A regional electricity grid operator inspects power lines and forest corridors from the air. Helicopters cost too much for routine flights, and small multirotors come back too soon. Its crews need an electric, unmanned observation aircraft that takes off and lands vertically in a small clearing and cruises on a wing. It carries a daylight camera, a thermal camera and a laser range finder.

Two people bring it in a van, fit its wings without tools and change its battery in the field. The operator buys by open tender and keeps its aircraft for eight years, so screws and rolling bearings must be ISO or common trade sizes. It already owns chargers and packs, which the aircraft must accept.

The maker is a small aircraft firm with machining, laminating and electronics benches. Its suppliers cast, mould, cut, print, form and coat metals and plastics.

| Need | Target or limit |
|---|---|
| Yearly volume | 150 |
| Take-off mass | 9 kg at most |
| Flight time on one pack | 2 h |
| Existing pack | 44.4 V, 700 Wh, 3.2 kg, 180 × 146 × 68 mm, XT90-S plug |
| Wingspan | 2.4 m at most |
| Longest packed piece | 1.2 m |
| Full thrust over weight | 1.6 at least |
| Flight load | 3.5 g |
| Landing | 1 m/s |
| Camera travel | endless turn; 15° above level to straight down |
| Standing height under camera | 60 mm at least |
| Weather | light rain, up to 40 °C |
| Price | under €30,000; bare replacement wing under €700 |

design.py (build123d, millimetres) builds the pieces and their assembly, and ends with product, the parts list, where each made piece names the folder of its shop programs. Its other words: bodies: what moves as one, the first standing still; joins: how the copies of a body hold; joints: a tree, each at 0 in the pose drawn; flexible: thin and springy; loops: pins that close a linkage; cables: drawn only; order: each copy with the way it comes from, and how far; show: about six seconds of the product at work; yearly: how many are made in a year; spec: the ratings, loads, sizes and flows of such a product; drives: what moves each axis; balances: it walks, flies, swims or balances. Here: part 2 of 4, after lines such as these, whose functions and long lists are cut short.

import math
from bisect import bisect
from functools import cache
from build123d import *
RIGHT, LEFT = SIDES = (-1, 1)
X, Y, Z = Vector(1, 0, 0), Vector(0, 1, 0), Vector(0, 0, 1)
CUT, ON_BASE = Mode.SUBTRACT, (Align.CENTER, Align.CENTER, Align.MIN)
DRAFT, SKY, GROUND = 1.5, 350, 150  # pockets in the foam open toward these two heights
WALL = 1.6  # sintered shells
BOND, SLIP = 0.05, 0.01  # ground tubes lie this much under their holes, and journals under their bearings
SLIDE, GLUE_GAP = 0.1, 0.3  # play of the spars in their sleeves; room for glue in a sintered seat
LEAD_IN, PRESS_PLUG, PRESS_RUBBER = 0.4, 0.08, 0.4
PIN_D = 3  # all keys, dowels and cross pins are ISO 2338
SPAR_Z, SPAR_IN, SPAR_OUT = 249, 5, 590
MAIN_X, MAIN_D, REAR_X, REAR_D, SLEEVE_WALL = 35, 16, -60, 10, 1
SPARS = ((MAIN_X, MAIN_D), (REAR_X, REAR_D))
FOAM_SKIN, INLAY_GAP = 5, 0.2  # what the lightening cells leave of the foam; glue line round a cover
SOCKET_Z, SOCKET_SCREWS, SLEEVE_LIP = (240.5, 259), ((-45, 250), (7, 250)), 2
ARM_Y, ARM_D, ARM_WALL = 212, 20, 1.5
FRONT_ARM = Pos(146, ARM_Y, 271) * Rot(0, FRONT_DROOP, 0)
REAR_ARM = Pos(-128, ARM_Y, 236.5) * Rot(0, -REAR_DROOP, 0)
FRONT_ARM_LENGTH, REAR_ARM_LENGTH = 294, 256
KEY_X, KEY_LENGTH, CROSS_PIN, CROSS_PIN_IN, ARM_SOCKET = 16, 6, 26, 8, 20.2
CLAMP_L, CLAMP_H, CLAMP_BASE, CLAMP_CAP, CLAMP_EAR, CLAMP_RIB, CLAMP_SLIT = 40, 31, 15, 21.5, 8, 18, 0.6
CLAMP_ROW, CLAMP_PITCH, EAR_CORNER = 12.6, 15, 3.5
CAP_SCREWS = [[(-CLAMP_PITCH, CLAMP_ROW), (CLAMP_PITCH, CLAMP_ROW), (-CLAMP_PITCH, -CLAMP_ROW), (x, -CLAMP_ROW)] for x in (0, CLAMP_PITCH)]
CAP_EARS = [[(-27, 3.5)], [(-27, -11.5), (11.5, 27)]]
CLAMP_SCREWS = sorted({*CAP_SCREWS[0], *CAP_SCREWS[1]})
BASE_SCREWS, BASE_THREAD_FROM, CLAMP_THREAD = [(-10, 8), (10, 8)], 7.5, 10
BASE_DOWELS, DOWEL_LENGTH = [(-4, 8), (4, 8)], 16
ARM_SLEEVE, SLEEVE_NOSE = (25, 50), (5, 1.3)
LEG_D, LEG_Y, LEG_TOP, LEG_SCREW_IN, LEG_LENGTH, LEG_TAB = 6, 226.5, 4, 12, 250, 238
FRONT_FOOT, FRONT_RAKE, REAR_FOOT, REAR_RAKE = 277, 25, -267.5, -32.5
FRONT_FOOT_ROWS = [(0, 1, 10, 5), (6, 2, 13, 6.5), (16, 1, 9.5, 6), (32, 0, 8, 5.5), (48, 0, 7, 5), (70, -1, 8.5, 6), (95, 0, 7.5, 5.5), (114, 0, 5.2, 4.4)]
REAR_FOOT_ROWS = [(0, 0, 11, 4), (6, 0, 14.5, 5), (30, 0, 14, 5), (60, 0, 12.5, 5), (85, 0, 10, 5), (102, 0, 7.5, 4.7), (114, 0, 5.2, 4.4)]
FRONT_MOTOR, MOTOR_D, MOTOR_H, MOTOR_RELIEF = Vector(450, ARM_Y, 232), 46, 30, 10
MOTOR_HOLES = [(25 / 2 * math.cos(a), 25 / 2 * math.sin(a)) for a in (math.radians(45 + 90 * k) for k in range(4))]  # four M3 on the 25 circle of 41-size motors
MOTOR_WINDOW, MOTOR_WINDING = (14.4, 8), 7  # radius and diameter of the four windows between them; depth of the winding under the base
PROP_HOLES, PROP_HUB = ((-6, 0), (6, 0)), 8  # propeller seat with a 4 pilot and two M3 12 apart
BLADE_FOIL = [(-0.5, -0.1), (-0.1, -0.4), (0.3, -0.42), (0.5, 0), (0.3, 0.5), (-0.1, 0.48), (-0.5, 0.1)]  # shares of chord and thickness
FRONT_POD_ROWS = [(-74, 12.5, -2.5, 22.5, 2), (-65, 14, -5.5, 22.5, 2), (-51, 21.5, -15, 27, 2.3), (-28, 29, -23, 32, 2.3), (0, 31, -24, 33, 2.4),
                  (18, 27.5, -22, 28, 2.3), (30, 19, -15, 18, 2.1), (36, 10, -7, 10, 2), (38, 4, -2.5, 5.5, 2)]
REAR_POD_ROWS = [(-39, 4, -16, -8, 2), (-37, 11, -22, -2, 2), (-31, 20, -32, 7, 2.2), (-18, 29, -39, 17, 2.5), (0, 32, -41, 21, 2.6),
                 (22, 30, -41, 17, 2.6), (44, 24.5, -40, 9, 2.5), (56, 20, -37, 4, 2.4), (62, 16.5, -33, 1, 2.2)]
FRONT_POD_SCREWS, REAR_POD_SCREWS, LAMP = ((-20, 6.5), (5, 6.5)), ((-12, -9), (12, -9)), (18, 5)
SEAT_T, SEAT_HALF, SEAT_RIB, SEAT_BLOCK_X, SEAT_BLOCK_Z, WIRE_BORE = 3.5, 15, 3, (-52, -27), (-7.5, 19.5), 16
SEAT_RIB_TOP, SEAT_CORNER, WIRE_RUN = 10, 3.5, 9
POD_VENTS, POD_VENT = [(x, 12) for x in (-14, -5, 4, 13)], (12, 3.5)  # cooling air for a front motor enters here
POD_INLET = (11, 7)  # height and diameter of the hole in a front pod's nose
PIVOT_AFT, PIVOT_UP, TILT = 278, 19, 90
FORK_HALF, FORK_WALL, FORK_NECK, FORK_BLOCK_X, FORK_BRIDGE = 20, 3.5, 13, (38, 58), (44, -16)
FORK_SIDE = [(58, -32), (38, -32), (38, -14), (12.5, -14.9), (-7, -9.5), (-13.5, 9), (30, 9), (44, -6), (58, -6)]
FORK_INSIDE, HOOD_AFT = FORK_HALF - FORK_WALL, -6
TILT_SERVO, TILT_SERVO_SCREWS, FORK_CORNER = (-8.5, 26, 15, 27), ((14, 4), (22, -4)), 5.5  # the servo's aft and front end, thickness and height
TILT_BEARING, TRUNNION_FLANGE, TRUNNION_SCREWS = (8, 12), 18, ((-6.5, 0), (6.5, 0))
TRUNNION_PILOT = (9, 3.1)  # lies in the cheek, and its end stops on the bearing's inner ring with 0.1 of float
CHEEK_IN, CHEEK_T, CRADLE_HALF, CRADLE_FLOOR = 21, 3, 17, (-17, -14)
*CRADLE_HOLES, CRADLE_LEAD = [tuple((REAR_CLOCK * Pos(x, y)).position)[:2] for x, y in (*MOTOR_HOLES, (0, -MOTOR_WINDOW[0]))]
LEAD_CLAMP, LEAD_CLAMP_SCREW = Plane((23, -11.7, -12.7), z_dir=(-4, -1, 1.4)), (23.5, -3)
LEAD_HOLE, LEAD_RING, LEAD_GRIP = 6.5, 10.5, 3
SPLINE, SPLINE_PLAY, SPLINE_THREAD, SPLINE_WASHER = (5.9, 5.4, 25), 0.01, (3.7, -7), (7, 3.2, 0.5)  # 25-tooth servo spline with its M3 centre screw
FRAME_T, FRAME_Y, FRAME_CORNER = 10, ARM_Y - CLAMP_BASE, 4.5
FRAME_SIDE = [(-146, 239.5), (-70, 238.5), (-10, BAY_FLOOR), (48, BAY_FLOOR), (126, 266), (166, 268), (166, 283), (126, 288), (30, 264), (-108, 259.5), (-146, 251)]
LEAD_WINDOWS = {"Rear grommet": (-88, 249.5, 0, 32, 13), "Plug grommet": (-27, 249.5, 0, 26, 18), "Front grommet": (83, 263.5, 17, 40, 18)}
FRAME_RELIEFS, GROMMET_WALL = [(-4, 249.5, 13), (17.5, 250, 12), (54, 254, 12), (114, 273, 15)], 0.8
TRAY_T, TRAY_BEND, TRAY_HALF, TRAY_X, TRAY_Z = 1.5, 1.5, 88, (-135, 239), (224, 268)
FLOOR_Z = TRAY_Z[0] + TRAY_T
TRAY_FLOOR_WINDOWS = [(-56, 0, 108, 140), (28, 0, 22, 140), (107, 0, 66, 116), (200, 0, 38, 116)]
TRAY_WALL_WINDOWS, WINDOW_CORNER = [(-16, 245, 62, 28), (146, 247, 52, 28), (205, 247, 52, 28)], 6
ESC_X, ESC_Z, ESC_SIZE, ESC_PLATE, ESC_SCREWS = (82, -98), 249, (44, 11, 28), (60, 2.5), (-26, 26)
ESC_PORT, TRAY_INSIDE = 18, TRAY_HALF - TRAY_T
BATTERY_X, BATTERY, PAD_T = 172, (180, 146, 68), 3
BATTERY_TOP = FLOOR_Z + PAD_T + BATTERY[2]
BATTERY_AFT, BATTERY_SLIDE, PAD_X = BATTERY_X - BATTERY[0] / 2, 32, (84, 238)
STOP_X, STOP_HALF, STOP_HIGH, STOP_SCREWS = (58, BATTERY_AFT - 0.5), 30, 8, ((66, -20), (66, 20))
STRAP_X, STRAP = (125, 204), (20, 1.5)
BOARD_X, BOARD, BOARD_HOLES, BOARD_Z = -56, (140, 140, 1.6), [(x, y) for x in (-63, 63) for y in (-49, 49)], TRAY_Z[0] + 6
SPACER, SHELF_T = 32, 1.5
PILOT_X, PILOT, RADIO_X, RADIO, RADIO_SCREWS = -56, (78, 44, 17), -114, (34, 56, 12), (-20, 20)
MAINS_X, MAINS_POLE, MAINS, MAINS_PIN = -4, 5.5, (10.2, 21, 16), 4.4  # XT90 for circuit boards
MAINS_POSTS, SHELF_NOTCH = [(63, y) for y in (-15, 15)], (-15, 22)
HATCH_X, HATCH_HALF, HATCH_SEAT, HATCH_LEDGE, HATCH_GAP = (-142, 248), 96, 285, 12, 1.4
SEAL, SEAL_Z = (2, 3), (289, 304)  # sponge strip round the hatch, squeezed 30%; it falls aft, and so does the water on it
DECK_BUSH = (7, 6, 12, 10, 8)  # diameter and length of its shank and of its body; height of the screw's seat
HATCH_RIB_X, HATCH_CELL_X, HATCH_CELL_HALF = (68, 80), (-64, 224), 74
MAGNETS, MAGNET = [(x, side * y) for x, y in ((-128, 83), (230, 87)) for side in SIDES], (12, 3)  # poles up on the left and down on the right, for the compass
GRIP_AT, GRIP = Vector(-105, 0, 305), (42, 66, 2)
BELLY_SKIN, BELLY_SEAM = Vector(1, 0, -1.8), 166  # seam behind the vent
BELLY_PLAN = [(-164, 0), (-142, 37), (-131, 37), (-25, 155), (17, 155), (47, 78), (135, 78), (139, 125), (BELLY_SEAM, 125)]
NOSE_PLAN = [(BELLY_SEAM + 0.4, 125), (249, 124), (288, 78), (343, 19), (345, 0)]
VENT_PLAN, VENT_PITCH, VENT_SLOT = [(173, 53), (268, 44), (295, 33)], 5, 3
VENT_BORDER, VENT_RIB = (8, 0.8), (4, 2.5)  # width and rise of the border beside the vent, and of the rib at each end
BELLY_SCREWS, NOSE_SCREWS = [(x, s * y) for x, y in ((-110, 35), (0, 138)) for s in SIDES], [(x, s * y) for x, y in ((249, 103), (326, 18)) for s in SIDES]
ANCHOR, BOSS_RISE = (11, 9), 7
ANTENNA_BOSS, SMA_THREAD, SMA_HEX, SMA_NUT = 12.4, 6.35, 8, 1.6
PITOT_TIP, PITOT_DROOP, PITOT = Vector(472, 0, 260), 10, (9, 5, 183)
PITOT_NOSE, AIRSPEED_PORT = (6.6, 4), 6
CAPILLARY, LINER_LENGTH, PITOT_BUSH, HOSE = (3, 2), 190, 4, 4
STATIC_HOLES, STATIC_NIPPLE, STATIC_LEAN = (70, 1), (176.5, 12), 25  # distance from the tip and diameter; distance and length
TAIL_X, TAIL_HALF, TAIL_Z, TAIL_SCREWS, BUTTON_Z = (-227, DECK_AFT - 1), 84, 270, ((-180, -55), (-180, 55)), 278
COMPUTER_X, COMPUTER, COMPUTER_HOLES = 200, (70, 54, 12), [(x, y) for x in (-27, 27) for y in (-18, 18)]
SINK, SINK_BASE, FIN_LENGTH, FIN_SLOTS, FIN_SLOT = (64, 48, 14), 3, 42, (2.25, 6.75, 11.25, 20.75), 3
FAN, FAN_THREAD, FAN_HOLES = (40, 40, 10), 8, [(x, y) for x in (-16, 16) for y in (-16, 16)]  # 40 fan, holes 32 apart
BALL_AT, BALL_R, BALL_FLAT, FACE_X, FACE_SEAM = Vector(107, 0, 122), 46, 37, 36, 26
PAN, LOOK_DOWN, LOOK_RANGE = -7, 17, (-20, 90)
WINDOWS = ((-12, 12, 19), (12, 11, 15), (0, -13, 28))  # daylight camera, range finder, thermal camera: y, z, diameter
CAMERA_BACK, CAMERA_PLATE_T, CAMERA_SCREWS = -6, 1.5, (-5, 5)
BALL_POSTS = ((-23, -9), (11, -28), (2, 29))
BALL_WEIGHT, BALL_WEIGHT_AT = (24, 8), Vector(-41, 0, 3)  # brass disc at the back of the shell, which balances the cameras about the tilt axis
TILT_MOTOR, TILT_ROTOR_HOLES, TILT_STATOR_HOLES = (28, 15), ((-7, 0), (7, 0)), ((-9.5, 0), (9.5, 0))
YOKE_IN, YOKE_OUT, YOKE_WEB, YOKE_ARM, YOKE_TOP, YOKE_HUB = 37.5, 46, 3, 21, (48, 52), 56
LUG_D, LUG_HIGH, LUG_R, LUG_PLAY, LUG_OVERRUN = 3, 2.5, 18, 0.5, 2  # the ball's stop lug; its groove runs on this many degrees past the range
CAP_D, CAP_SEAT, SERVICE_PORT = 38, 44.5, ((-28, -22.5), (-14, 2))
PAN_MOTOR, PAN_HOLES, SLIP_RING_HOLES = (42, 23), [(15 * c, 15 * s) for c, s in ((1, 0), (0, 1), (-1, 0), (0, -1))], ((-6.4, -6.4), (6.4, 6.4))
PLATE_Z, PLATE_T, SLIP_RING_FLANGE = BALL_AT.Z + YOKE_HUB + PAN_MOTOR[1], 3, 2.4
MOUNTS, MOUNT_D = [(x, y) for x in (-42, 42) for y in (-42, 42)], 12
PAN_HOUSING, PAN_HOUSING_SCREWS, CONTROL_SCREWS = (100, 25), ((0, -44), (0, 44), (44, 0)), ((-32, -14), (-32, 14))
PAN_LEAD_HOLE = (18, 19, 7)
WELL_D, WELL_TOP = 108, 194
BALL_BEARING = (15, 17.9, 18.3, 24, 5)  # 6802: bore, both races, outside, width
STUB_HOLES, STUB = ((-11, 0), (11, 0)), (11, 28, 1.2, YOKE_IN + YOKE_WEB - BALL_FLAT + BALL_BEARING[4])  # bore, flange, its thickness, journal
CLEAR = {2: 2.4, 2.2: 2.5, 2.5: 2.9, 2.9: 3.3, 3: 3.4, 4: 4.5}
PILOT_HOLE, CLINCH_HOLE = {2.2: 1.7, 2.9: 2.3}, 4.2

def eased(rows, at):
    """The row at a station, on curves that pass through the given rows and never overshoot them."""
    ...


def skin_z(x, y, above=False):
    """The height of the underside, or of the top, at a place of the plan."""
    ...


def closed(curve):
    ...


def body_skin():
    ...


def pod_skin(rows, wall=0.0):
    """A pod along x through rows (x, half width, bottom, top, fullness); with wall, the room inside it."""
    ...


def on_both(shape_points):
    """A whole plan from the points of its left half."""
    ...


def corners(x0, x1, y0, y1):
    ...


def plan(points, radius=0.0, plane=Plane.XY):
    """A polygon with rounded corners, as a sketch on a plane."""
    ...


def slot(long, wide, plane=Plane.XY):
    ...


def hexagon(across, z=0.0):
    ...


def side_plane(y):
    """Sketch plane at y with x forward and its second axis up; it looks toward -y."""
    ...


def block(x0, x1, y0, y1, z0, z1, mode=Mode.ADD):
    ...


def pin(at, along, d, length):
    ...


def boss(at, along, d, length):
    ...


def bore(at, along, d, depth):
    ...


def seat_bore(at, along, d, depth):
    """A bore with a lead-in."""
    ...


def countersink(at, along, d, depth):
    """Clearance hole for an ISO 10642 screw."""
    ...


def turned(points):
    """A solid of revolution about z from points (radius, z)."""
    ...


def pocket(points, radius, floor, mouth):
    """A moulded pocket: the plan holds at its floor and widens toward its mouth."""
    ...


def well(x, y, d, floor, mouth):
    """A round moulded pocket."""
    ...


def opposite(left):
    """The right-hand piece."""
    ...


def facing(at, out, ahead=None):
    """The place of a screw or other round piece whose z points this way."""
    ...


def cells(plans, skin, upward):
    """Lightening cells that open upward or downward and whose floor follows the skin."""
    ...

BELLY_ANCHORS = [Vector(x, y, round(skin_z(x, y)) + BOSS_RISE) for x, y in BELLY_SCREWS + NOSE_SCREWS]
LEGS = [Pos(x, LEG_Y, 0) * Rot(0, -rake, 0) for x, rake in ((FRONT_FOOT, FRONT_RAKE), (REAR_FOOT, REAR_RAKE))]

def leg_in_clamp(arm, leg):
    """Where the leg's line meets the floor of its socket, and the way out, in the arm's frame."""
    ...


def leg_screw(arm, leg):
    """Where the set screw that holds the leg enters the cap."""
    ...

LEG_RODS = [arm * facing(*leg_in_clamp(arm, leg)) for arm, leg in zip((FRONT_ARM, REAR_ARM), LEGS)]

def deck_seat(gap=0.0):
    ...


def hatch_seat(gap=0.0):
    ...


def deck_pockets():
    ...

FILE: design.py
@cache
def make_deck():
    """Screwed on last, over the harness, and comes off for service."""
    upper, lower = deck_pockets()
    with BuildPart() as deck:
        add(body_skin())
        add(deck_seat(INLAY_GAP), mode=Mode.INTERSECT)
        for room in upper + lower:
            add(room, mode=CUT)
    return deck.part


@cache
def make_deck_bush():
    """Bonded into the deck; it stands on an anchor, so that the screw does not crush the foam."""
    (shank, low, body, high, seat), hole = DECK_BUSH, CLEAR[2.9] / 2
    with BuildPart() as bush:
        add(turned([(hole, 0), (shank / 2 - LEAD_IN, 0), (shank / 2, LEAD_IN), (shank / 2, low), (body / 2, low), (body / 2, low + high), (body / 2 - WALL, low + high),
                    (body / 2 - WALL, seat), (hole, seat)]))
    return bush.part


@cache
def hatch_pockets():
    (x, _, z), (long, wide, _) = GRIP_AT, GRIP
    upper = [pocket(corners(x - long / 2 - 0.5, x + long / 2 + 0.5, -wide / 2 - 0.5, wide / 2 + 0.5), 5, z, SKY + 10), pocket(corners(x - 13, x + 13, -25, 25), 6, z - 15, SKY + 10)]
    (rib_aft, rib_front), (aft, front), half = HATCH_RIB_X, HATCH_CELL_X, HATCH_CELL_HALF
    rooms = ((-84, rib_aft, 77, 12), (rib_front, 270, 77, 12), (rib_aft - 20, rib_front + 20, 16, 3))  # behind the rib, over the pack, and the notch for its leads
    lower = [*(pocket(corners(x0, x1, -y, y), radius, BATTERY_TOP + 4, 260) for x0, x1, y, radius in rooms),
             *cells([corners(aft, rib_aft - 6, -half, half), corners(rib_front + 6, front, -half, half)], body_skin(), False),
             *(well(x, y, MAGNET[0] + BOND, HATCH_SEAT + MAGNET[1], 260) for x, y in MAGNETS)]
    return upper, lower


@cache
def make_hatch():
    """Held by four pairs of magnets, about 80 N against some 22 N of suction. Its cross rib meets a pack that is not in its place."""
    upper, lower = hatch_pockets()
    with BuildPart() as hatch:
        add(body_skin())
        add(hatch_seat(HATCH_GAP), mode=Mode.INTERSECT)
        for room in upper + lower:
            add(room, mode=CUT)
    return hatch.part


def make_hatch_seal():
    (thick, high), (aft, front) = SEAL, HATCH_X
    slope = Vector(front - aft, 0, SEAL_Z[1] - SEAL_Z[0])
    with BuildPart() as seal:
        extrude(plan(corners(-10, slope.length + 10, -HATCH_HALF - 10, HATCH_HALF + 10), plane=Plane((aft, 0, SEAL_Z[0]), x_dir=slope, z_dir=slope.cross(Y))), high)
        add(hatch_seat(HATCH_GAP - thick), mode=Mode.INTERSECT)
        add(hatch_seat(HATCH_GAP), mode=CUT)
    return seal.part


def make_hatch_grip():
    """Bonded over the hatch's finger well, with a lip to hook a finger under."""
    long, wide, thick = GRIP
    return flat_plate(corners(-long / 2, long / 2, -wide / 2, wide / 2), 5, (), thick, [(4, 0, 17, 44)])


def belly_patch(half_plan, radius, thickness):
    """The belly's surface inside a plan, made thick along a vector."""
    column = Solid.extrude(plan(on_both(half_plan), radius, Plane.XY.offset(GROUND)).face(), Z * 100)
    return Solid.extrude((body_skin() & column).faces().filter_by(GeomType.BSPLINE)[0], thickness)


def belly_bosses(anchors):
    """Bosses that reach up to the anchors, with the screw heads sunk in them."""
    for x, y, z in anchors:
        column = pin((x, y, z), -Z, ANCHOR[0] - 0.6, 25)
        add(column & (Pos(BELLY_SKIN / 2) * body_skin()))
        bore((x, y, z), -Z, CLEAR[2.9], 25)
        bore((x, y, z - 2), -Z, 6.2, 25)


@cache
def make_belly_housing():
    x = BALL_AT.X
    with BuildPart() as housing:
        add(belly_patch(BELLY_PLAN, 1.5, BELLY_SKIN))
        add(pin((x, 0, GROUND), Z, WELL_D + 2 * WALL, WELL_TOP - GROUND) & (Pos(BELLY_SKIN / 2) * body_skin()))
        bore((x, 0, GROUND), Z, WELL_D, 60)
        belly_bosses(BELLY_ANCHORS[:len(BELLY_SCREWS)])
    return housing.part


@cache
def make_nose_housing():
    (aft, wide), _, (front, narrow) = VENT_PLAN
    (border, low), (rib, high) = VENT_BORDER, VENT_RIB
    with BuildPart() as housing:
        add(belly_patch(NOSE_PLAN, 1.5, BELLY_SKIN))
        for points, rise in (([(x, y + border) for x, y in VENT_PLAN], low), ([(aft - rib - 1, wide), (aft - 1, wide)], high), ([(front, narrow), (front + rib, narrow)], high)):
            add(Pos(BELLY_SKIN / 2) * belly_patch(points, 1, BELLY_SKIN / 2 + BELLY_SKIN.normalized() * rise))
        extrude(plan(on_both(VENT_PLAN), 5, Plane.XY.offset(GROUND)), 70, mode=CUT)
        belly_bosses(BELLY_ANCHORS[len(BELLY_SCREWS):])
    return housing.part


@cache
def make_vent_grille():
    (aft, wide), (knee, middle), (front, narrow) = VENT_PLAN
    with BuildPart() as grille:
        add(belly_patch([(aft - 4, wide + 5), (knee + 2, middle + 5), (front + 4, narrow + 5)], 6, Z * 3))
        with BuildSketch(Plane.XY.offset(GROUND)):
            for x in range(aft + 4, front - 2, VENT_PITCH):
                half = min(wide + (middle - wide) * (x - aft) / (knee - aft), middle + (narrow - middle) * (x - knee) / (front - knee))
                with Locations((x, 0)):
                    Rectangle(VENT_SLOT, 2 * half - 3)
            with Locations((0, -17), (0, 17)):
                Rectangle(2 * front, 1.2, mode=CUT)  # two stringers across the slats
        extrude(amount=70, mode=CUT)
    return grille.part


@cache
def make_anchor():
    """Ribbed plug that is bonded into the foam and takes a tapping screw."""
    r, high = ANCHOR[0] / 2, ANCHOR[1]
    with BuildPart() as anchor:
        add(turned([(PILOT_HOLE[2.9] / 2, 0), (r, 0), (r, 3), (r - 1, 4), (r - 1, 5), (r, 6), (r, high - 0.6), (r - 0.6, high), (PILOT_HOLE[2.9] / 2, high)]))
    return anchor.part


def tail_hump(wall):
    sections = []
    for x, crown, shoulder in ((TAIL_X[0] + wall, 286, 277), (TAIL_X[1] - wall, skin_z(TAIL_X[1], 0, True), skin_z(TAIL_X[1], TAIL_HALF, True))):
        y, base = TAIL_HALF - wall, TAIL_Z - wall
        sides = Wire.make_polygon([(x, y, shoulder - wall), (x, y, base), (x, -y, base), (x, -y, shoulder - wall)], close=False)
        sections.append(Wire([*sides.edges(), Edge.make_three_point_arc((x, -y, shoulder - wall), (x, 0, crown - wall), (x, y, shoulder - wall))]))
    return Solid.make_loft(sections, ruled=True)


@cache
def make_tail_cover():
    """Radome over the satellite receiver."""
    with BuildPart() as cover:
        add(tail_hump(0))
        add(tail_hump(WALL), mode=CUT)
        for x, y in TAIL_SCREWS:
            add(pin((x, y, TAIL_Z), Z, ANCHOR[0] - 1, 40) & tail_hump(WALL / 2))
            bore((x, y, TAIL_Z), Z, CLEAR[2.9], 40)
            bore((x, y, TAIL_Z + 2), Z, 6.2, 40)
        bore((TAIL_X[0], 0, BUTTON_Z), X, 7.3, 3)
    return cover.part


@cache
def make_antenna_mount():
    """Bonded into the hull; takes an SMA bulkhead, 1/4-36, in a 6.5 hole, and keeps its hexagon from turning."""
    with BuildPart() as mount:
        extrude(slot(26, 13, Plane.XY.rotated((0, 0, 60))), 1.6)
        boss((0, 0, 0), Z, ANTENNA_BOSS, 14)
        bore((0, 0, 0), Z, 6.5, 14)
        extrude(hexagon(SMA_HEX + 0.4, 3), 11, mode=CUT)
    return mount.part


def pitot_holes():
    """Place, way, diameter and depth: the four static holes, and the seat of the nipple underneath."""
    r, (run, d), lean = PITOT[0] / 2, STATIC_HOLES, math.radians(STATIC_LEAN)
    holes = [(out, run, d) for out in (X, Y, -X, -Y)] + [(Vector(-math.sin(lean), -math.cos(lean), 0), STATIC_NIPPLE[0], CAPILLARY[0])]
    return [(out * r - Z * run, -out, d, r - 1) for out, run, d in holes]


def make_pitot_tube():
    """Pitot-static probe: the liner takes the total pressure, and the ring round it, shut by a bush at each end, the static pressure. Water runs out of the drooping tip."""
    (d, hole, length), (tip, taper) = PITOT, PITOT_NOSE
    with BuildPart() as tube:
        add(turned([(hole / 2, 0), (tip / 2, 0), (d / 2, -taper), (d / 2, 0.5 - length), (d / 2 - 0.5, -length), (hole / 2, -length)]))
        for drilled in pitot_holes():
            bore(*drilled)
    return tube.part



def frame_screw_holes():
    """x, z and diameter of the holes for the screws of the clamps and the wing socket."""
    clamps = [(arm * Pos(x, 0, z)).position for arm in (FRONT_ARM, REAR_ARM) for x, z in BASE_SCREWS]
    return [(x, z, CLEAR[2.9]) for x, z in SOCKET_SCREWS] + [(p.X, p.Z, CLEAR[4]) for p in clamps]


def frame_dowel_holes():
    return [(p.X, p.Z, PIN_D) for p in ((arm * Pos(x, 0, z)).position for arm in (FRONT_ARM, REAR_ARM) for x, z in BASE_DOWELS)]


def lead_window(x, z, slope, long, high):
    with BuildSketch() as window:
        with Locations((x, z)):
            RectangleRounded(long, high, FRAME_CORNER, rotation=slope)
    return window.sketch


@cache
def make_side_frame():
    """Carries two arms on the sleeves, and is thick enough to hold them sideways. Drawn flat: its y is the aircraft's height."""
    with BuildPart() as frame:
        extrude(plan(FRAME_SIDE, FRAME_CORNER), FRAME_T)
        for window in LEAD_WINDOWS.values():
            extrude(lead_window(*window), FRAME_T, mode=CUT)
        for x, z, d in frame_screw_holes() + frame_dowel_holes() + FRAME_RELIEFS:
            bore((x, z, 0), Z, d, FRAME_T)
        for x, d in SPARS:
            for z, way in ((0, Z), (FRAME_T, -Z)):
                seat_bore((x, SPAR_Z, z), way, d + 2 * SLEEVE_WALL, FRAME_T)
    return frame.part


def tray_floor_holes():
    return ([(BOARD_X + x, y, CLINCH_HOLE) for x, y in BOARD_HOLES + MAINS_POSTS] + [(COMPUTER_X + x, y, CLINCH_HOLE) for x, y in COMPUTER_HOLES]
            + [(BALL_AT.X + x, y, CLEAR[3]) for x, y in MOUNTS] + [(x, y, CLEAR[2.9]) for x, y in STOP_SCREWS])


def tray_wall_holes():
    return [(x, SPAR_Z, d + 2 * SLEEVE_WALL) for x, d in SPARS] + [(x + run, ESC_Z, CLINCH_HOLE) for x in ESC_X for run in ESC_SCREWS]


def strap_slots():
    return [(x, side * (BATTERY[1] + STRAP[1]) / 2, STRAP[0] + 2, 4) for x in STRAP_X for side in SIDES]


@cache
def make_tray():
    (aft, front), (low, high), outer = TRAY_X, TRAY_Z, TRAY_BEND + TRAY_T
    with BuildPart() as tray:
        with BuildSketch(Plane.YZ.offset(aft)):
            with Locations((0, high)):
                RectangleRounded(2 * TRAY_HALF, 2 * (high - low), outer)
                RectangleRounded(2 * (TRAY_HALF - TRAY_T), 2 * (high - FLOOR_Z), TRAY_BEND, mode=CUT)
                Rectangle(3 * TRAY_HALF, 100, align=(Align.CENTER, Align.MIN), mode=CUT)
        extrude(amount=front - aft)
        for plane, windows, holes, reach in ((Plane.XY.offset(low), TRAY_FLOOR_WINDOWS + strap_slots(), tray_floor_holes(), 2 * TRAY_T),
                                             (Plane.XZ, TRAY_WALL_WINDOWS, tray_wall_holes(), TRAY_HALF + 1)):
            with BuildSketch(plane):
                for u, v, long, wide in windows:
                    with Locations((u, v)):
                        RectangleRounded(long, wide, min(WINDOW_CORNER, wide / 4, long / 4))
                for u, v, d in holes:
                    with Locations((u, v)):
                        Circle(d / 2)
            extrude(amount=reach, both=True, mode=CUT)
    return tray.part


def flat_plate(outline, radius, holes, thickness, windows=()):
    with BuildPart() as plate:
        with BuildSketch():
            add(plan(outline, radius))
            for x, y, d in holes:
                with Locations((x, y)):
                    Circle(d / 2, mode=CUT)
            for x, y, long, wide in windows:
                with Locations((x, y)):
                    RectangleRounded(long, wide, min(WINDOW_CORNER, wide / 4, long / 4), mode=CUT)
        extrude(amount=thickness)
    return plate.part


def make_shelf():
    """Avionics deck over the power board; the battery's plug stands in its notch."""
    holes = [*((BOARD_X + x, y, CLEAR[3]) for x, y in BOARD_HOLES), *((RADIO_X, y, CLEAR[3]) for y in RADIO_SCREWS)]
    front, half = BOARD_X + BOARD[0] / 2 - 1, 55
    outline = on_both([(RADIO_X - RADIO[0] / 2, half), (front, half), (front, SHELF_NOTCH[1]), SHELF_NOTCH])
    return flat_plate(outline, 5, holes, SHELF_T, [(PILOT_X, side * 37, 66, 22) for side in SIDES])


def make_battery_pad():
    (aft, front), (x, _, long, wide) = PAD_X, TRAY_FLOOR_WINDOWS[2]
    outline = on_both([(x + long / 2, wide / 2), (aft, wide / 2), (aft, 68), (front, 68)])
    return flat_plate(outline, 4, [(BALL_AT.X + x, y, 9) for x, y in MOUNTS if x > 0], PAD_T)


def make_battery_stop():
    with BuildPart() as stop:
        extrude(plan(corners(*STOP_X, -STOP_HALF, STOP_HALF), 3), STOP_HIGH)
        chamfer(stop.faces().sort_by(Axis.Z)[-1].edges(), 1)
        extrude(plan(corners(STOP_X[0] + 4, STOP_X[1] - 5, -14, 14), 3), STOP_HIGH, mode=CUT)
        for x, y in STOP_SCREWS:
            bore((x, y, 0), Z, PILOT_HOLE[2.9], STOP_HIGH)
    return stop.part


def make_pilot_pad():
    long, wide, _ = PILOT
    return flat_plate(corners(-long / 2, long / 2, -wide / 2, wide / 2), 4, (), PAD_T, [(0, 0, long - 24, wide - 24)])


def make_power_board():
    holes = [*((x, y, 3.2) for x, y in BOARD_HOLES + MAINS_POSTS), *((MAINS_X - BOARD_X, side * MAINS_POLE, MAINS_PIN) for side in SIDES)]
    return flat_plate(corners(-BOARD[0] / 2, BOARD[0] / 2, -BOARD[1] / 2, BOARD[1] / 2), 3, holes, BOARD[2])


def make_heat_sink():
    """Hangs under the computer; the fan is screwed to its two thick fins."""
    long, wide, high = SINK
    with BuildPart() as sink:
        Box(long, wide, SINK_BASE, align=ON_BASE)
        Box(FIN_LENGTH, wide, high, align=ON_BASE)
        for y in FIN_SLOTS:
            with Locations((0, -y, SINK_BASE), (0, y, SINK_BASE)):
                Box(long, FIN_SLOT, high, align=ON_BASE, mode=CUT)
        for x, y in COMPUTER_HOLES:
            bore((x, y, 0), Z, CLEAR[3], high)
        for x, y in FAN_HOLES:
            bore((x, y, 0), Z, 2.5, high)
            bore((x, y, high), -Z, 3, FAN_THREAD)
    return sink.part


# Arms and legs

BASE_PINS = [*BASE_DOWELS, (-KEY_X, 0), (KEY_X, 0)]


@cache
def make_clamp_base():
    """The inboard half of an arm's clamp, in the arm's frame. It fits all four places; the key goes into the hole at the tube's end."""
    with BuildPart() as base:
        block(-CLAMP_L / 2, CLAMP_L / 2, -CLAMP_BASE, -CLAMP_SLIT / 2, -CLAMP_H / 2, CLAMP_H / 2)
        bore((-CLAMP_L / 2, 0, 0), X, ARM_D, CLAMP_L)
        for x, z in CLAMP_SCREWS:
            bore((x, 0, z), -Y, 3, CLAMP_THREAD)
            bore((x, 0, z), -Y, 2.5, CLAMP_THREAD + 2)
        for x, z in BASE_SCREWS:
            bore((x, 0, z), -Y, 4, CLAMP_BASE)
        for x, z in BASE_PINS:
            bore((x, 0, z), -Y, PIN_D, CLAMP_BASE)
    return base.part


def lower_ears(end):
    return [plan(corners(x0, x1, -CLAMP_RIB / 2 - 10, -CLAMP_RIB / 2), EAR_CORNER, side_plane(CLAMP_CAP)) for x0, x1 in CAP_EARS[end]]


def clamp_cap(end, arm):
    """The outboard half. A leg stands 23 deep or more in its socket, and pulls out when its set screw is loosened."""
    top, out = leg_in_clamp(arm, LEGS[end])
    with BuildPart() as cap:
        block(-CLAMP_L / 2, CLAMP_L / 2, CLAMP_SLIT / 2, CLAMP_CAP, -CLAMP_H / 2, CLAMP_H / 2)
        block(-CLAMP_L / 2, CLAMP_L / 2, CLAMP_EAR, CLAMP_CAP, CLAMP_RIB / 2, CLAMP_H / 2, CUT)
        for ear in lower_ears(end):
            extrude(ear, CLAMP_CAP - CLAMP_EAR, dir=-Y, mode=CUT)
        bore((-CLAMP_L / 2, 0, 0), X, ARM_D, CLAMP_L)
        for x, z in CAP_SCREWS[end]:
            bore((x, 0, z), Y, CLEAR[3], CLAMP_EAR)
        bore(top, out, LEG_D, CLAMP_H)
        bore(leg_screw(arm, LEGS[end]), -Y, 3, CLAMP_CAP - top.Y)
    return cap.part


def make_front_left_cap():
    return clamp_cap(0, FRONT_ARM)


def make_front_right_cap():
    return opposite(make_front_left_cap())


def make_rear_left_cap():
    return clamp_cap(1, REAR_ARM)


def make_rear_right_cap():
    return opposite(make_rear_left_cap())


@cache
def make_arm_sleeve():
    (d, length), (taper, drop) = ARM_SLEEVE, SLEEVE_NOSE
    with BuildPart() as sleeve:
        add(turned([(ARM_D / 2, 0), (d / 2, 0), (d / 2, length - taper), (d / 2 - drop, length), (ARM_D / 2, length)]))
    return sleeve.part


@cache
def make_arm_cowl():
    """Shuts the rear arm's open end, where its leads climb into the hull."""
    front, half = CLAMP_L / 2, CLAMP_BASE - 0.5
    with BuildPart() as cowl:
        extrude(plan([(front, -CLAMP_H / 2), (front + 2, -CLAMP_H / 2), (front + 7.5, -5), (front + 7.5, 0), (front, 0)], plane=side_plane(half)), 2 * half)
        extrude(plan([(front, -11), (front + 2, -11), (front + 6, -4), (front + 6, 0), (front, 0)], plane=side_plane(10)), 20, mode=CUT)
    return cowl.part


def foot_fairing(rows, rake, rod):
    """Stands on z = 0; the leg's rod stops on the floor of its bore."""
    lean = math.tan(math.radians(rake))
    with BuildPart() as foot:
        for height in (0, 3, 6, 11, 17, 25, 35, 48, 60, 72, 84, 95, 105, 114):
            _, shift, long, wide = eased(rows, height)
            with BuildSketch(Plane.XY.offset(height)):
                with Locations((shift - height * lean, 0)):
                    Ellipse(long, wide)
        loft()
        way = Vector(-lean, 0, 1).normalized()
        bore(way * (rod.position.Z / way.Z - LEG_LENGTH), way, LEG_D + GLUE_GAP, 110)
    return foot.part


@cache
def make_front_foot():
    lean = math.tan(math.radians(FRONT_RAKE))
    with BuildPart() as foot:
        add(foot_fairing(FRONT_FOOT_ROWS, FRONT_RAKE, LEG_RODS[0]))
        bore((-26 * lean, -10, 26), Y, 4.5, 20)
        extrude(plan([(-5 - z * lean - out, z) for z, out in ((56, 0), (60, 7), (80, 7), (90, 0))], 1, side_plane(2)), 4)
    return foot.part


@cache
def make_rear_foot():
    lean = math.tan(math.radians(REAR_RAKE))
    with BuildPart() as foot:
        add(foot_fairing(REAR_FOOT_ROWS, REAR_RAKE, LEG_RODS[1]))
        extrude(plan([(-8 - z * lean - out, z) for z, out in ((48, 0), (54, 8), (72, 6.5), (80, 0))], 1, side_plane(2)), 4)
    return foot.part


@cache
def make_leg_tab():
    """Collar with a small fin, where a front leg leaves the hull; z runs up the leg."""
    with BuildPart() as tab:
        add(turned([(0, -14), (4.4, -14), (4.4, 18), (5.5, 22), (5.5, 30), (0, 30)]))
        extrude(plan([(2, -13), (17, -14), (24, -6), (19, 2), (2, 8)], 3, side_plane(2.5)), 5)
        seat_bore((0, 0, 30), -Z, LEG_D + GLUE_GAP, 44)
    return tab.part


# Rotor pods

FRONT_TUBE = Plane(Pos(-FRONT_MOTOR) * FRONT_ARM * Pos(FRONT_ARM_LENGTH - CLAMP_L / 2, 0, 0) * Rot(0, -90, 0))  # at the tube's end, z toward the body
SEAT_PLAN = on_both([(SEAT_BLOCK_X[0], SEAT_HALF - 2), (SEAT_BLOCK_X[1] - 4, SEAT_HALF), (14, SEAT_HALF)])
SEAT_POCKET, SEAT_WINDOW = corners(SEAT_BLOCK_X[1], 30, SEAT_RIB - SEAT_HALF, SEAT_HALF - SEAT_RIB), corners(SEAT_BLOCK_X[1], -15, -9, 9)


@cache
def make_motor_seat():
    """Bonded and pinned on a front arm; the motor hangs under its plate."""
    front, (low, high) = SEAT_BLOCK_X[1], SEAT_BLOCK_Z
    with BuildPart() as seat:
        extrude(plan(SEAT_PLAN, 2, Plane.XY.offset(low)), high - low)
        block(front, 20, -20, 20, low, 0, CUT)
        block(front, 20, -20, 20, SEAT_RIB_TOP, high, CUT)
        extrude(plan(SEAT_POCKET, SEAT_CORNER, Plane.XY.offset(SEAT_T)), high, mode=CUT)
        extrude(plan(SEAT_WINDOW, SEAT_CORNER), high, mode=CUT)
        bore(FRONT_TUBE.origin, FRONT_TUBE.z_dir, ARM_SOCKET, 30)
        bore(FRONT_TUBE.offset(CROSS_PIN_IN).origin - Y * SEAT_HALF, Y, PIN_D, 2 * SEAT_HALF)
        bore(FRONT_TUBE.origin, -FRONT_TUBE.z_dir, WIRE_BORE, WIRE_RUN)
        for x, y in MOTOR_HOLES:
            bore((x, y, 0), Z, CLEAR[3], SEAT_T)
        for x, z in FRONT_POD_SCREWS:
            bore((x, -SEAT_HALF, z), Y, 2.5, 2 * SEAT_HALF)
    return seat.part


@cache
def pod_solids(front):
    rows = FRONT_POD_ROWS if front else REAR_POD_ROWS
    return pod_skin(rows), pod_skin(rows, WALL / 2), pod_skin(rows, WALL)


@cache
def lamp_place(front):
    """On the pod's outboard shoulder, z looking out."""
    start, way = (Vector(-14, 0, 4), Vector(0, 0.85, 0.5)) if front else (Vector(19, 0, -12), Vector(0, 0.85, 0.5))
    point, normal = pod_solids(front)[0].find_intersection_points(Axis(start + way * 60, -way))[0]
    return Plane(point, x_dir=X - normal * normal.X, z_dir=normal).location


@cache
def pod_half(front, lamp):
    """The half of a pod on its +y side, screwed to the motor seat or the cradle."""
    outer, middle, inner = pod_solids(front)
    screws, lands = (FRONT_POD_SCREWS, SEAT_HALF) if front else (REAR_POD_SCREWS, CHEEK_IN + CHEEK_T)
    with BuildPart() as half:
        add(outer)
        add(inner, mode=CUT)
        split(bisect_by=side_plane(0.1), keep=Keep.BOTTOM)
        for x, z in screws:
            add(pin((x, lands, z), Y, 7, 30) & middle)
            bore((x, lands, z), Y, CLEAR[2.5], 30)
            bore((x, lands + 3, z), Y, 5.2, 30)
        bore((0, 0, -6 if front else CRADLE_FLOOR[0] - 6), -Z, MOTOR_D + 2.5, 40)
        if front:
            bore(FRONT_TUBE.origin, FRONT_TUBE.z_dir, ARM_D + 0.6, 60)
            split(bisect_by=Plane.YZ.offset(FRONT_POD_ROWS[0][0] + 0.6))
            bore((FRONT_POD_ROWS[-1][0], 0, POD_INLET[0]), -X, POD_INLET[1], 15)
            for x, y in POD_VENTS:
                extrude(slot(*POD_VENT, Plane((x, y, 18), x_dir=Y, z_dir=Z)), 20, mode=CUT)
        else:
            extrude(plan([(-14.5, -2), (-14.5, 30), (30, 30), (48, 4), (48, -14), (30, -14)], plane=side_plane(FORK_HALF + 1)), 30, mode=CUT)
            extrude(plan([(25, 30), (70, 30), (70, -26), (25, -31)], plane=side_plane(FORK_NECK + 1)), 30, mode=CUT)
            bore((0, 0, 0), Y, TRUNNION_FLANGE + 2 * GLUE_GAP, lands + TRUNNION[1] + GLUE_GAP)
        if lamp:
            extrude(slot(LAMP[0] + 0.2, LAMP[1] + 0.2, Plane(lamp_place(front))), 5, both=True, mode=CUT)
    return half.part


def make_front_left_outer_shell():
    return pod_half(True, True)


def make_front_right_inner_shell():
    return pod_half(True, False)


def make_front_right_outer_shell():
    return opposite(pod_half(True, True))


def make_front_left_inner_shell():
    return opposite(pod_half(True, False))


def make_rear_left_outer_shell():
    return pod_half(False, True)


def make_rear_right_inner_shell():
    return pod_half(False, False)


def make_rear_right_outer_shell():
    return opposite(pod_half(False, True))


def make_rear_left_inner_shell():
    return opposite(pod_half(False, False))


FORK_TUBE_END = PIVOT_AFT + CLAMP_L / 2 - REAR_ARM_LENGTH


def fork_side():
    """The fork's outline; its belly and its horn stop the cradle about two degrees past either end of the tilt."""
    with BuildSketch() as outline:
        Polygon(*FORK_SIDE[::-1], align=None)
        fillet([v for v in outline.vertices() if (round(v.X), round(v.Y)) in (FORK_SIDE[2], FORK_SIDE[7])], FORK_CORNER)
        fillet([v for v in outline.vertices() if v.X < 31 and v.Y > -10], 1)
    return outline.sketch


@cache
def make_tilt_fork():
    """Bonded and pinned on a rear arm; holds the tilt servo on one wall, the lead clamp on the other, and a bearing in each."""
    inner, (bridge_x, bridge_z) = FORK_INSIDE, FORK_BRIDGE
    with BuildPart() as fork:
        extrude(Plane.XZ * fork_side(), FORK_HALF, both=True)
        for side in SIDES:
            step = [(bridge_x, 20), (bridge_x, bridge_z), (20, bridge_z), (20, -40), (70, -40), (70, 20)]
            extrude(plan(step, plane=side_plane(side * (FORK_NECK + 5))), 5, both=True, mode=CUT)
        extrude(plan(corners(-30, FORK_BLOCK_X[0], -inner, inner), FORK_CORNER, Plane.XY.offset(-40)), 60, mode=CUT)
        block(20, 60, -inner, inner, FORK_SIDE[-1][1], 20, CUT)
        seat_bore((FORK_BLOCK_X[1], 0, -PIVOT_UP), -X, ARM_SOCKET, FORK_BLOCK_X[1] - FORK_TUBE_END)
        bore((FORK_TUBE_END + CROSS_PIN_IN, -FORK_NECK, -PIVOT_UP), Y, PIN_D, 2 * FORK_NECK)
        bore((FORK_BLOCK_X[0] - 1, 0, -PIVOT_UP), X, WIRE_BORE, 10)
        for side in SIDES:
            seat_bore((0, side * FORK_HALF, 0), -Y * side, TILT_BEARING[1], FORK_HALF)
        for x, z in TILT_SERVO_SCREWS:
            countersink((x, FORK_HALF, z), -Y, 2, FORK_WALL)
        countersink((LEAD_CLAMP_SCREW[0], -FORK_HALF, LEAD_CLAMP_SCREW[1]), Y, 2, FORK_WALL)
    return fork.part

@cache
def make_lead_clamp():
    """Its grommet grips the leads that cross the tilt axis and aims them into the gap beside the servo, whose underside keeps it from turning."""
    (x, z), (aft, front, thick, high) = LEAD_CLAMP_SCREW, TILT_SERVO
    back, low = FORK_INSIDE - high - 0.2, LEAD_CLAMP.origin.Z
    with BuildPart() as clamp:
        post = [(x - 3, z + 4), (x - 3, -thick / 2), (x + 1.5, low), (x + 3, low), (x + 3, z + 4)]
        extrude(plan(post, plane=side_plane(back)), back + FORK_INSIDE)
        boss(LEAD_CLAMP.origin, -LEAD_CLAMP.z_dir, LEAD_RING, LEAD_GRIP)
        bore(LEAD_CLAMP.origin, LEAD_CLAMP.z_dir, LEAD_HOLE + 1.5, 8)
        bore(LEAD_CLAMP.origin, -LEAD_CLAMP.z_dir, LEAD_HOLE, 8)
        block(aft, front + 5, back, 0, -thick / 2 - 0.2, thick / 2, CUT)
        split(bisect_by=side_plane(-FORK_INSIDE), keep=Keep.BOTTOM)
        bore((x, -FORK_INSIDE, z), Y, 3, 3)
        bore((x, -FORK_INSIDE, z), Y, CLEAR[2], 7)
    return clamp.part


@cache
def make_fork_hood():
    (knee, top), (front, low) = FORK_SIDE[6:8]
    x, z = knee + 0.7 * (front - knee), top + 0.7 * (low - top)
    with BuildPart() as hood:
        extrude(plan([(HOOD_AFT, top), (knee + 0.3, top), (x + 0.3, z), (x + 1.2, z + 0.8), (knee + 0.8, top + 1.2), (HOOD_AFT, top + 1.2)], plane=side_plane(FORK_HALF)), 2 * FORK_HALF)
    return hood.part


def cradle_side():
    """A cheek: round about the pivot, with slopes of 45 degrees down to its upright sides."""
    low, r = CRADLE_FLOOR[0], TRUNNION_FLANGE / 2 + 0.5
    shoulder = r * math.sqrt(0.5)
    eaves = 2 * shoulder - CRADLE_HALF
    with BuildSketch() as outline:
        with BuildLine():
            Polyline((-shoulder, shoulder), (-CRADLE_HALF, eaves), (-CRADLE_HALF, low), (CRADLE_HALF, low), (CRADLE_HALF, eaves), (shoulder, shoulder))
            ThreePointArc((shoulder, shoulder), (0, r), (-shoulder, shoulder))
        make_face()
    return outline.sketch


@cache
def make_cradle():
    """Carries a rear motor and turns with the trunnions."""
    (low, high), out = CRADLE_FLOOR, CHEEK_IN + CHEEK_T
    with BuildPart() as cradle:
        extrude(Plane.XZ * cradle_side(), out, both=True)
        block(-20, 20, -CHEEK_IN, CHEEK_IN, high, 20, CUT)
        for side in SIDES:
            seat_bore((0, side * out, 0), -Y * side, TRUNNION_PILOT[0], out)
        for points, d in ((TRUNNION_SCREWS, 2), (REAR_POD_SCREWS, 2.5)):
            for x, z in points:
                bore((x, -out, z), Y, d, 2 * out)
        for x, y in CRADLE_HOLES:
            countersink((x, y, high), -Z, 3, high - low)
        bore((*CRADLE_LEAD, low), Z, LEAD_HOLE, high - low)
        bore((0, 0, low), Z, MOTOR_RELIEF, high - low)
    return cradle.part


def spline_section(play=0.0):
    tip, root, teeth = SPLINE
    return [(((root, tip)[k % 2] + play) / 2 * math.cos(k * math.pi / teeth), ((root, tip)[k % 2] + play) / 2 * math.sin(k * math.pi / teeth)) for k in range(2 * teeth)]


TRUNNION = (7.2, 2)  # length of the journal, thickness of the flange


@cache
def make_trunnion():
    """Its bore takes a 25-tooth servo spline; the servo's centre screw clamps it on the output's collar."""
    (journal, flange), step = TRUNNION, TRUNNION_PILOT[1]
    r, pilot = ((d - SLIP) / 2 for d in (TILT_BEARING[0], TRUNNION_PILOT[0]))
    with BuildPart() as trunnion:
        add(turned([(0, -journal), (r - 0.3, -journal), (r, 0.3 - journal), (r, -step), (pilot, -step), (pilot, 0), (TRUNNION_FLANGE / 2, 0), (TRUNNION_FLANGE / 2, flange), (0, flange)]))
        extrude(plan(spline_section(SPLINE_PLAY)), journal + flange, both=True, mode=CUT)
        for x, y in TRUNNION_SCREWS:
            countersink((x, y, flange), -Z, 2, flange)
    return trunnion.part


@cache
def make_tilt_servo():  # held by two screws in its face instead of by lugs
    top, (aft, front, thick, high) = FORK_INSIDE, TILT_SERVO
    with BuildPart() as case:
        extrude(plan(corners(aft, front, -thick / 2, thick / 2), 2, side_plane(top)), high)
        bore((0, top, 0), -Y, 5.06, 10)
        for x, z in TILT_SERVO_SCREWS:
            bore((x, top, z), -Y, 2, 6)
    return case.part


@cache
def make_tilt_servo_output():
    with BuildPart() as output:
        extrude(plan(spline_section(), plane=Plane.XY.offset(0.2)), 3.5)
        boss((0, 0, 0.3), -Z, 7, 0.25)
        boss((0, 0, 0.2), -Z, 5, 10)
        bore((0, 0, SPLINE_THREAD[0]), -Z, 3, -SPLINE_THREAD[1])
    return output.part


@cache
def make_tilt_bearing(outer):
    """MF128ZZ: 8 x 12 x 3.5 with a flange of 13.6 x 0.8; z = 0 under the flange."""
    hole, d = (v / 2 for v in TILT_BEARING)
    with BuildPart() as ring:
        add(turned([(5.05, -2.7), (d, -2.7), (d, 0), (6.8, 0), (6.8, 0.8), (5.05, 0.8)] if outer else corners(hole, 5, -2.7, 0.8)))
    return ring.part


@cache
def make_motor_stator():
    """Open base, bearing tube and twelve wound teeth; z = 0 is the mounting face."""
    with BuildPart() as stator:
        add(turned([(4.5, 0), (19, 0), (20, -1), (20, -5.5), (8, -5.5), (8, -22), (2.53, -22), (2.53, -3), (4.5, -3)]))
        with PolarLocations(13.2, 12):
            with Locations((0, 0, -14)):
                Box(11, 3.6, 14)
        with PolarLocations(19.2, 12):
            with Locations((0, 0, -14)):
                Box(1.4, 8, 12)
        for x, y in MOTOR_HOLES:
            bore((x, y, 0), -Z, 3, 5.5)
        with PolarLocations(MOTOR_WINDOW[0], 4):
            Cylinder(MOTOR_WINDOW[1] / 2, 2 * MOTOR_WINDING - 1, mode=CUT)
    return stator.part


@cache
def make_motor_bell():
    """Bell with fourteen magnets, shaft and propeller seat."""
    r = MOTOR_D / 2
    with BuildPart() as bell:
        add(turned([(0, -1), (2.5, -1), (2.5, -22.2), (9, -22.2), (9, -24), (r - 5, -24), (r - 1.2, -22), (r - 1.2, -6.5), (r, -6.5), (r, -23), (r - 6, -27), (10, -28), (10, -MOTOR_H),
                    (1.98, -MOTOR_H), (1.98, -MOTOR_H - 5), (0, -MOTOR_H - 5)]))
        with PolarLocations(r - 1.8, 14):
            with Locations((0, 0, -14)):
                Box(1.5, 7, 12)
        with BuildSketch(Plane.XY.offset(-MOTOR_H)):
            with PolarLocations(15, 6):
                SlotOverall(10, 6.5, rotation=90)
        extrude(amount=7.5, mode=CUT)
        for x, y in PROP_HOLES:
            bore((x, y, -MOTOR_H), Z, 3, 7)
    return bell.part


@cache
def make_propeller(size, hand):
    """Two blades on an oblong hub whose top is z = 0; hand 1 turns anticlockwise seen from above."""
    d, pitch, shoulder = size
    chords = [(17, 15, 0), (shoulder * 0.72, 19, 0.6), (shoulder, 32, 1), (d / 2 - 5, 15, 1), (d / 2, 11, 1)]
    sections = []
    for r in (17, shoulder * 0.72, shoulder * 0.86, shoulder, *(shoulder + (d / 2 - 5 - shoulder) * k / 4 for k in range(1, 5)), d / 2):
        k = min(bisect([c[0] for c in chords], r), len(chords) - 1)
        (r0, *a), (r1, *b) = chords[k - 1], chords[k]
        chord, twist = (u + (v - u) * (r - r0) / (r1 - r0) for u, v in zip(a, b))
        angle, thick = twist * math.atan(pitch / (math.tau * max(r, shoulder))), 1.2 + 4.8 * (17 / r) ** 0.8
        ahead = Vector(0, hand * math.cos(angle), math.sin(angle))
        centre = Vector(r, 0, -PROP_HUB / 2 - twist) + ahead * (7.5 - chord / 2)
        up = X.cross(ahead) * hand
        foil = [centre + ahead * (chord * u) + up * (thick * v) for u, v in BLADE_FOIL]
        sections.append(closed(Edge.make_spline(foil, parameters=list(range(len(foil))))))
    blade = Solid.make_loft(sections, ruled=True)
    with BuildPart() as propeller:
        extrude(slot(48, 21), -PROP_HUB)
        chamfer(propeller.faces().sort_by(Axis.Z)[0].edges(), 0.8)
        with PolarLocations(0, 2):
            add(blade)
        bore((0, 0, 0), -Z, 4, PROP_HUB)
        for x, y in PROP_HOLES:
            bore((x, y, 0), -Z, 3.2, PROP_HUB)
    return propeller.part


@cache
def make_lamp():
    with BuildPart() as lamp:
        extrude(slot(*LAMP, Plane.XY.offset(-2.2)), 2.7)
        fillet(lamp.faces().sort_by(Axis.Z)[-1].edges(), 1)
    return lamp.part


# Gimbal. Pieces of the yoke and the ball have their origin at the ball's centre.

def ball_between(radius, flat, aft, front):
    """A sphere with its two sides cut flat, from one x to another."""
    return (Solid.make_sphere(radius).rotate(Axis.X, 90).rotate(Axis.Y, 90) & Solid.make_box(front - aft, 2 * flat, 2 * BALL_R + 2, Plane((aft, -flat, -BALL_R - 1)))).solid()


ROTOR_SEAT = YOKE_IN - TILT_MOTOR[1]


@cache
def make_ball_shell():
    """The tilt motor sits in a cup on its left side, above the stop lug, and a 6802 bearing on its right."""
    with BuildPart() as shell:
        add(ball_between(BALL_R, BALL_FLAT, -BALL_R - 1, FACE_SEAM))
        add(ball_between(BALL_R - WALL, BALL_FLAT - WALL, -BALL_R, FACE_SEAM + 1), mode=CUT)
        boss((0, BALL_FLAT, 0), -Y, TILT_MOTOR[0] + 5, BALL_FLAT - ROTOR_SEAT + 2)
        seat_bore((0, BALL_FLAT, 0), -Y, TILT_MOTOR[0] + 1.5, BALL_FLAT - ROTOR_SEAT)
        boss((Rot(0, -LOOK_DOWN, 0) * Pos(0, BALL_FLAT, -LUG_R)).position, Y, LUG_D, LUG_HIGH)
        boss((0, -BALL_FLAT, 0), Y, 29, 6.5)
        seat_bore((0, -BALL_FLAT, 0), Y, BALL_BEARING[3], BALL_BEARING[4])
        bore((0, -BALL_FLAT, 0), Y, 21, 7)
        for x, z in TILT_ROTOR_HOLES:
            bore((x, ROTOR_SEAT, z), -Y, CLEAR[2], 3)
        add(pin(BALL_WEIGHT_AT, -X, BALL_WEIGHT[0], BALL_R) & Solid.make_sphere(BALL_R - WALL / 2))  # pad for the weight
        seat = CAMERA_BACK - CAMERA_PLATE_T
        for y, z in BALL_POSTS:
            add(pin((seat, y, z), -X, 7.4, BALL_R) & Solid.make_sphere(BALL_R - WALL / 2))
            bore((seat, y, z), -X, CLEAR[2.2], BALL_R)
            bore((seat - 2, y, z), -X, 4.8, BALL_R)
    return shell.part


@cache
def make_ball_face():
    with BuildPart() as face:
        add(ball_between(BALL_R, BALL_FLAT, FACE_SEAM, FACE_X))
        add(ball_between(BALL_R - WALL, BALL_FLAT - WALL, FACE_SEAM - 1, FACE_X - 2.6), mode=CUT)
        for y, z in BALL_POSTS:
            add(pin((CAMERA_BACK, y, z), X, 5.4, FACE_X - CAMERA_BACK - 1) & Solid.make_sphere(BALL_R - WALL / 2))
            bore((CAMERA_BACK, y, z), X, PILOT_HOLE[2.2], 8)
        for y, z, d in WINDOWS:
            seat_bore((FACE_X, y, z), -X, d + 0.2, 1.3)
            bore((FACE_X, y, z), -X, d - 2, 4)
    return face.part


def make_camera_plate():
    """Drawn flat: its x is the ball's y."""
    outline = [(-28, -12), (-10, -26), (7, -33), (15.5, -31), (18, -20), (18, 20), (6, 33), (-2, 33), (-23, 20)]
    holes = [*((y, z, CLEAR[2.2]) for y, z in BALL_POSTS), *((y, z + run, CLEAR[2]) for y, z, _ in WINDOWS for run in CAMERA_SCREWS)]
    return flat_plate(outline, 3, holes, CAMERA_PLATE_T, [(0, 1, 16, 6)])


def make_camera(d):
    """A camera core or range finder with its lens, along x from its back."""
    side = min(d - 1, 22)
    with BuildPart() as camera:
        extrude(plan(corners(-side / 2, side / 2, -side / 2, side / 2), 2, Plane.YZ), 22)
        boss((22, 0, 0), X, d - 3, FACE_X - CAMERA_BACK - 24)
        for run in CAMERA_SCREWS:
            bore((0, 0, run), X, 2, 5)
    return camera.part


@cache
def make_disc(d, thickness):
    with BuildPart() as disc:
        Cylinder(d / 2, thickness, align=ON_BASE)
    return disc.part


def stop_groove():
    """Its ends stop the ball's lug, so that the camera leads can't be wound up. The lug comes in by the slot at its foot, which also drains it."""
    (up, down), wide = LOOK_RANGE, LUG_D + 2 * LUG_PLAY
    with BuildSketch(side_plane(YOKE_IN)) as groove:
        with BuildLine(mode=Mode.PRIVATE) as way:
            CenterArc((0, 0), LUG_R, LOOK_DOWN - 90 - down - LUG_OVERRUN, down - up + 2 * LUG_OVERRUN)
        SlotArc(way.wire(), wide)
        with Locations((0, -YOKE_ARM)):
            Rectangle(wide, 2 * (YOKE_ARM - LUG_R))
    return groove.sketch


@cache
def make_yoke():
    low, high = YOKE_TOP
    floor = YOKE_IN + YOKE_WEB
    with BuildPart() as yoke:
        with BuildSketch(Plane.XZ):
            Circle(YOKE_ARM)
            Rectangle(2 * YOKE_ARM, high, align=(Align.CENTER, Align.MIN))
        extrude(amount=YOKE_OUT, both=True)
        block(-30, 30, -YOKE_IN, YOKE_IN, -30, low, CUT)
        add(turned([(0, -30), (YOKE_OUT + 4, -30), (YOKE_OUT + 4, 18), (YOKE_OUT - 1, high), (0, high)]), mode=Mode.INTERSECT)
        add(turned([(0, low), (42, low), (42, high), (20, high), (20, YOKE_HUB), (0, YOKE_HUB)]))
        extrude(plan(corners(-30, -15, -17, 5), 2.5, side_plane(-YOKE_IN)), 7)
        block(*SERVICE_PORT[0], -YOKE_OUT, -YOKE_IN - 3, *SERVICE_PORT[1], CUT)
        for side in SIDES:  # room under each cap, and the duct that leads from it to the slip ring
            bore((0, side * CAP_SEAT, 0), Y * side, CAP_D + 0.2, 5)
            bore((0, side * floor, 0), Y * side, 30, 10)
            block(-2.5, 2.5, *sorted((side * YOKE_IN, side * (floor + 2))), 14, low + 1, CUT)
            block(-2.5, 2.5, *sorted((side * floor, side * CAP_SEAT)), 14, 18.5, CUT)
        block(-2.5, 2.5, -floor, floor, low - 1, low + 2.6, CUT)
        bore((0, 0, low), Z, 7.1, 10)
        seat_bore((0, -floor, 0), Y, BALL_BEARING[0] + 0.1, YOKE_WEB)
        bore((0, YOKE_IN, 0), Y, 8, YOKE_WEB)
        extrude(stop_groove(), LUG_HIGH, dir=Y, mode=CUT)
        for x, z in TILT_STATOR_HOLES:
            bore((x, YOKE_IN, z), Y, CLEAR[2], YOKE_WEB)
        for x, z in STUB_HOLES:
            bore((x, -YOKE_IN, z), -Y, 3, YOKE_WEB)
        for x, y in PAN_HOLES[::2]:
            countersink((x, y, low), Z, 3, YOKE_HUB - low)
    return yoke.part


@cache
def make_yoke_cap():
    with BuildPart() as cap:
        add(turned([(0, 0.6), (15, 0.6), (15, 0), (CAP_D / 2, 0), (CAP_D / 2, 1.4), (CAP_D / 2 - 3, 2), (0, 2.2)]))
    return cap.part


def make_service_plug():
    with BuildPart() as plug:
        (x0, x1), (z0, z1), grow = *SERVICE_PORT, PRESS_RUBBER / 2
        block(x0 - grow, x1 + grow, -YOKE_IN - 7.5, -YOKE_IN - 3, z0 - grow, z1 + grow)
    return plug.part


def make_ball_stub():
    """Hollow journal for the ball's bearing; the camera lead runs through it."""
    hole, flange, thick, reach = STUB
    r = (BALL_BEARING[0] - SLIP) / 2
    with BuildPart() as stub:
        add(turned([(hole / 2, thick), (flange / 2, thick), (flange / 2, 0), (r, 0), (r, 0.4 - reach), (r - 0.4, -reach), (hole / 2, -reach)]))
        for x, y in STUB_HOLES:
            bore((x, y, 0), Z, CLEAR[2], thick)
    return stub.part


def make_gimbal_motor(size, holes, thread, stator, through):
    """Hollow-shaft motor with its bearings and encoder; z = 0 is the stator's face, the rotor hangs below."""
    r, high, hole = size[0] / 2, size[1], through / 2
    with BuildPart() as half:
        if stator:
            add(turned([(hole + 1.55, 0), (r, 0), (r, -5), (r - 3, -5), (r - 3, 6 - high), (hole + 1.55, 6 - high)]))
        else:
            add(turned([(hole, -0.5), (hole + 1.5, -0.5), (hole + 1.5, 5.5 - high), (r - 2.6, 5.5 - high), (r - 2.6, -5.4), (r, -5.4), (r, -high), (hole, -high)]))
        for x, y in holes:
            bore((x, y, 0 if stator else -high), -Z if stator else Z, thread, 5)
    return half.part


def make_slip_ring(stator):
    """Capsule slip ring; z = 0 is the underside of its flange."""
    with BuildPart() as half:
        if stator:
            add(turned([(0, SLIP_RING_FLANGE), (11.5, SLIP_RING_FLANGE), (11.5, 0), (6.2, 0), (6.2, -24), (3.55, -24), (3.55, -4), (0, -4)]))
            for x, y in SLIP_RING_HOLES:
                bore((x, y, 0), Z, CLEAR[2], SLIP_RING_FLANGE)
        else:
            boss((0, 0, -4.1), -Z, 7, PLATE_Z + PLATE_T - BALL_AT.Z - YOKE_TOP[1] - 4.1)
    return half.part


def make_gimbal_plate():
    holes = [(0, 0, 12.6), *((x, y, CLEAR[3]) for x, y in MOUNTS + PAN_HOLES), *((x, y, CLEAR[2.9]) for x, y in PAN_HOUSING_SCREWS), *((x, y, CLEAR[2]) for x, y in CONTROL_SCREWS),
             *((x, y, 2) for x, y in SLIP_RING_HOLES), PAN_LEAD_HOLE]
    return flat_plate(corners(-50, 50, -50, 50), 8, holes, PLATE_T)


def make_pan_housing():
    """Dark drum round the pan motor; z = 0 is its rim."""
    (d, high), hole = PAN_HOUSING, PAN_MOTOR[0] / 2 + 2
    with BuildPart() as housing:
        add(turned([(d / 2, 0), (d / 2, 3 - high), (d / 2 - 3, -high), (hole, -high), (hole, WALL - high), (d / 2 - 3.7, WALL - high), (d / 2 - WALL, 3.7 - high), (d / 2 - WALL, 0)]))
        for x, y in PAN_HOUSING_SCREWS:
            boss((x, y, 0), -Z, 10, high - 3)
            bore((x, y, 0), -Z, PILOT_HOLE[2.9], 10)
    return housing.part


# Bought units and standard parts

def make_module(size, radius=2.0, tapped=(), d=3, through=()):
    """A cased module that stands on z = 0, with tapped holes in its base or holes right through."""
    long, wide, high = size
    with BuildPart() as module:
        extrude(plan(corners(-long / 2, long / 2, -wide / 2, wide / 2), radius), high)
        for x, y in tapped:
            bore((x, y, 0), Z, d, 6)
        for x, y in through:
            bore((x, y, 0), Z, CLEAR[3], high)
    return module.part


ESC_SOCKET = facing((ESC_PORT, 0, ESC_SIZE[1]), -X, -Y)


@cache
def make_controller():
    """Motor controller: a board between a heat spreader, on z = 0, and a finned cover with the MR30 socket of the phases."""
    long, thick, wide = ESC_SIZE
    with BuildPart() as controller:
        add(make_module((ESC_PLATE[0], wide, ESC_PLATE[1]), through=[(x, 0) for x in ESC_SCREWS]))
        add(make_module((long, wide, thick)))
        with Locations((0, 0, thick)):
            with GridLocations(0, 4, 1, 6):
                Box(26, 2, 5, mode=CUT)
        add(ESC_SOCKET * make_plug("Phase plug", 0), mode=CUT)
    return controller.part


@cache
def make_grommet(long, wide, depth, lip, corner=FRAME_CORNER):
    """Rubber liner, pushed into a window or a round hole of these sizes; z = 0 under its lip."""
    with BuildPart() as grommet:
        for grow, z, high, mode in ((PRESS_RUBBER / 2, -depth, depth, Mode.ADD), (lip, 0, 1, Mode.ADD), (-GROMMET_WALL, -depth, depth + 1, CUT)):
            with BuildSketch(Plane.XY.offset(z)):
                if long == wide:
                    Circle(long / 2 + grow)
                else:
                    RectangleRounded(long + 2 * grow, wide + 2 * grow, corner + grow)
            extrude(amount=high, mode=mode)
    return grommet.part
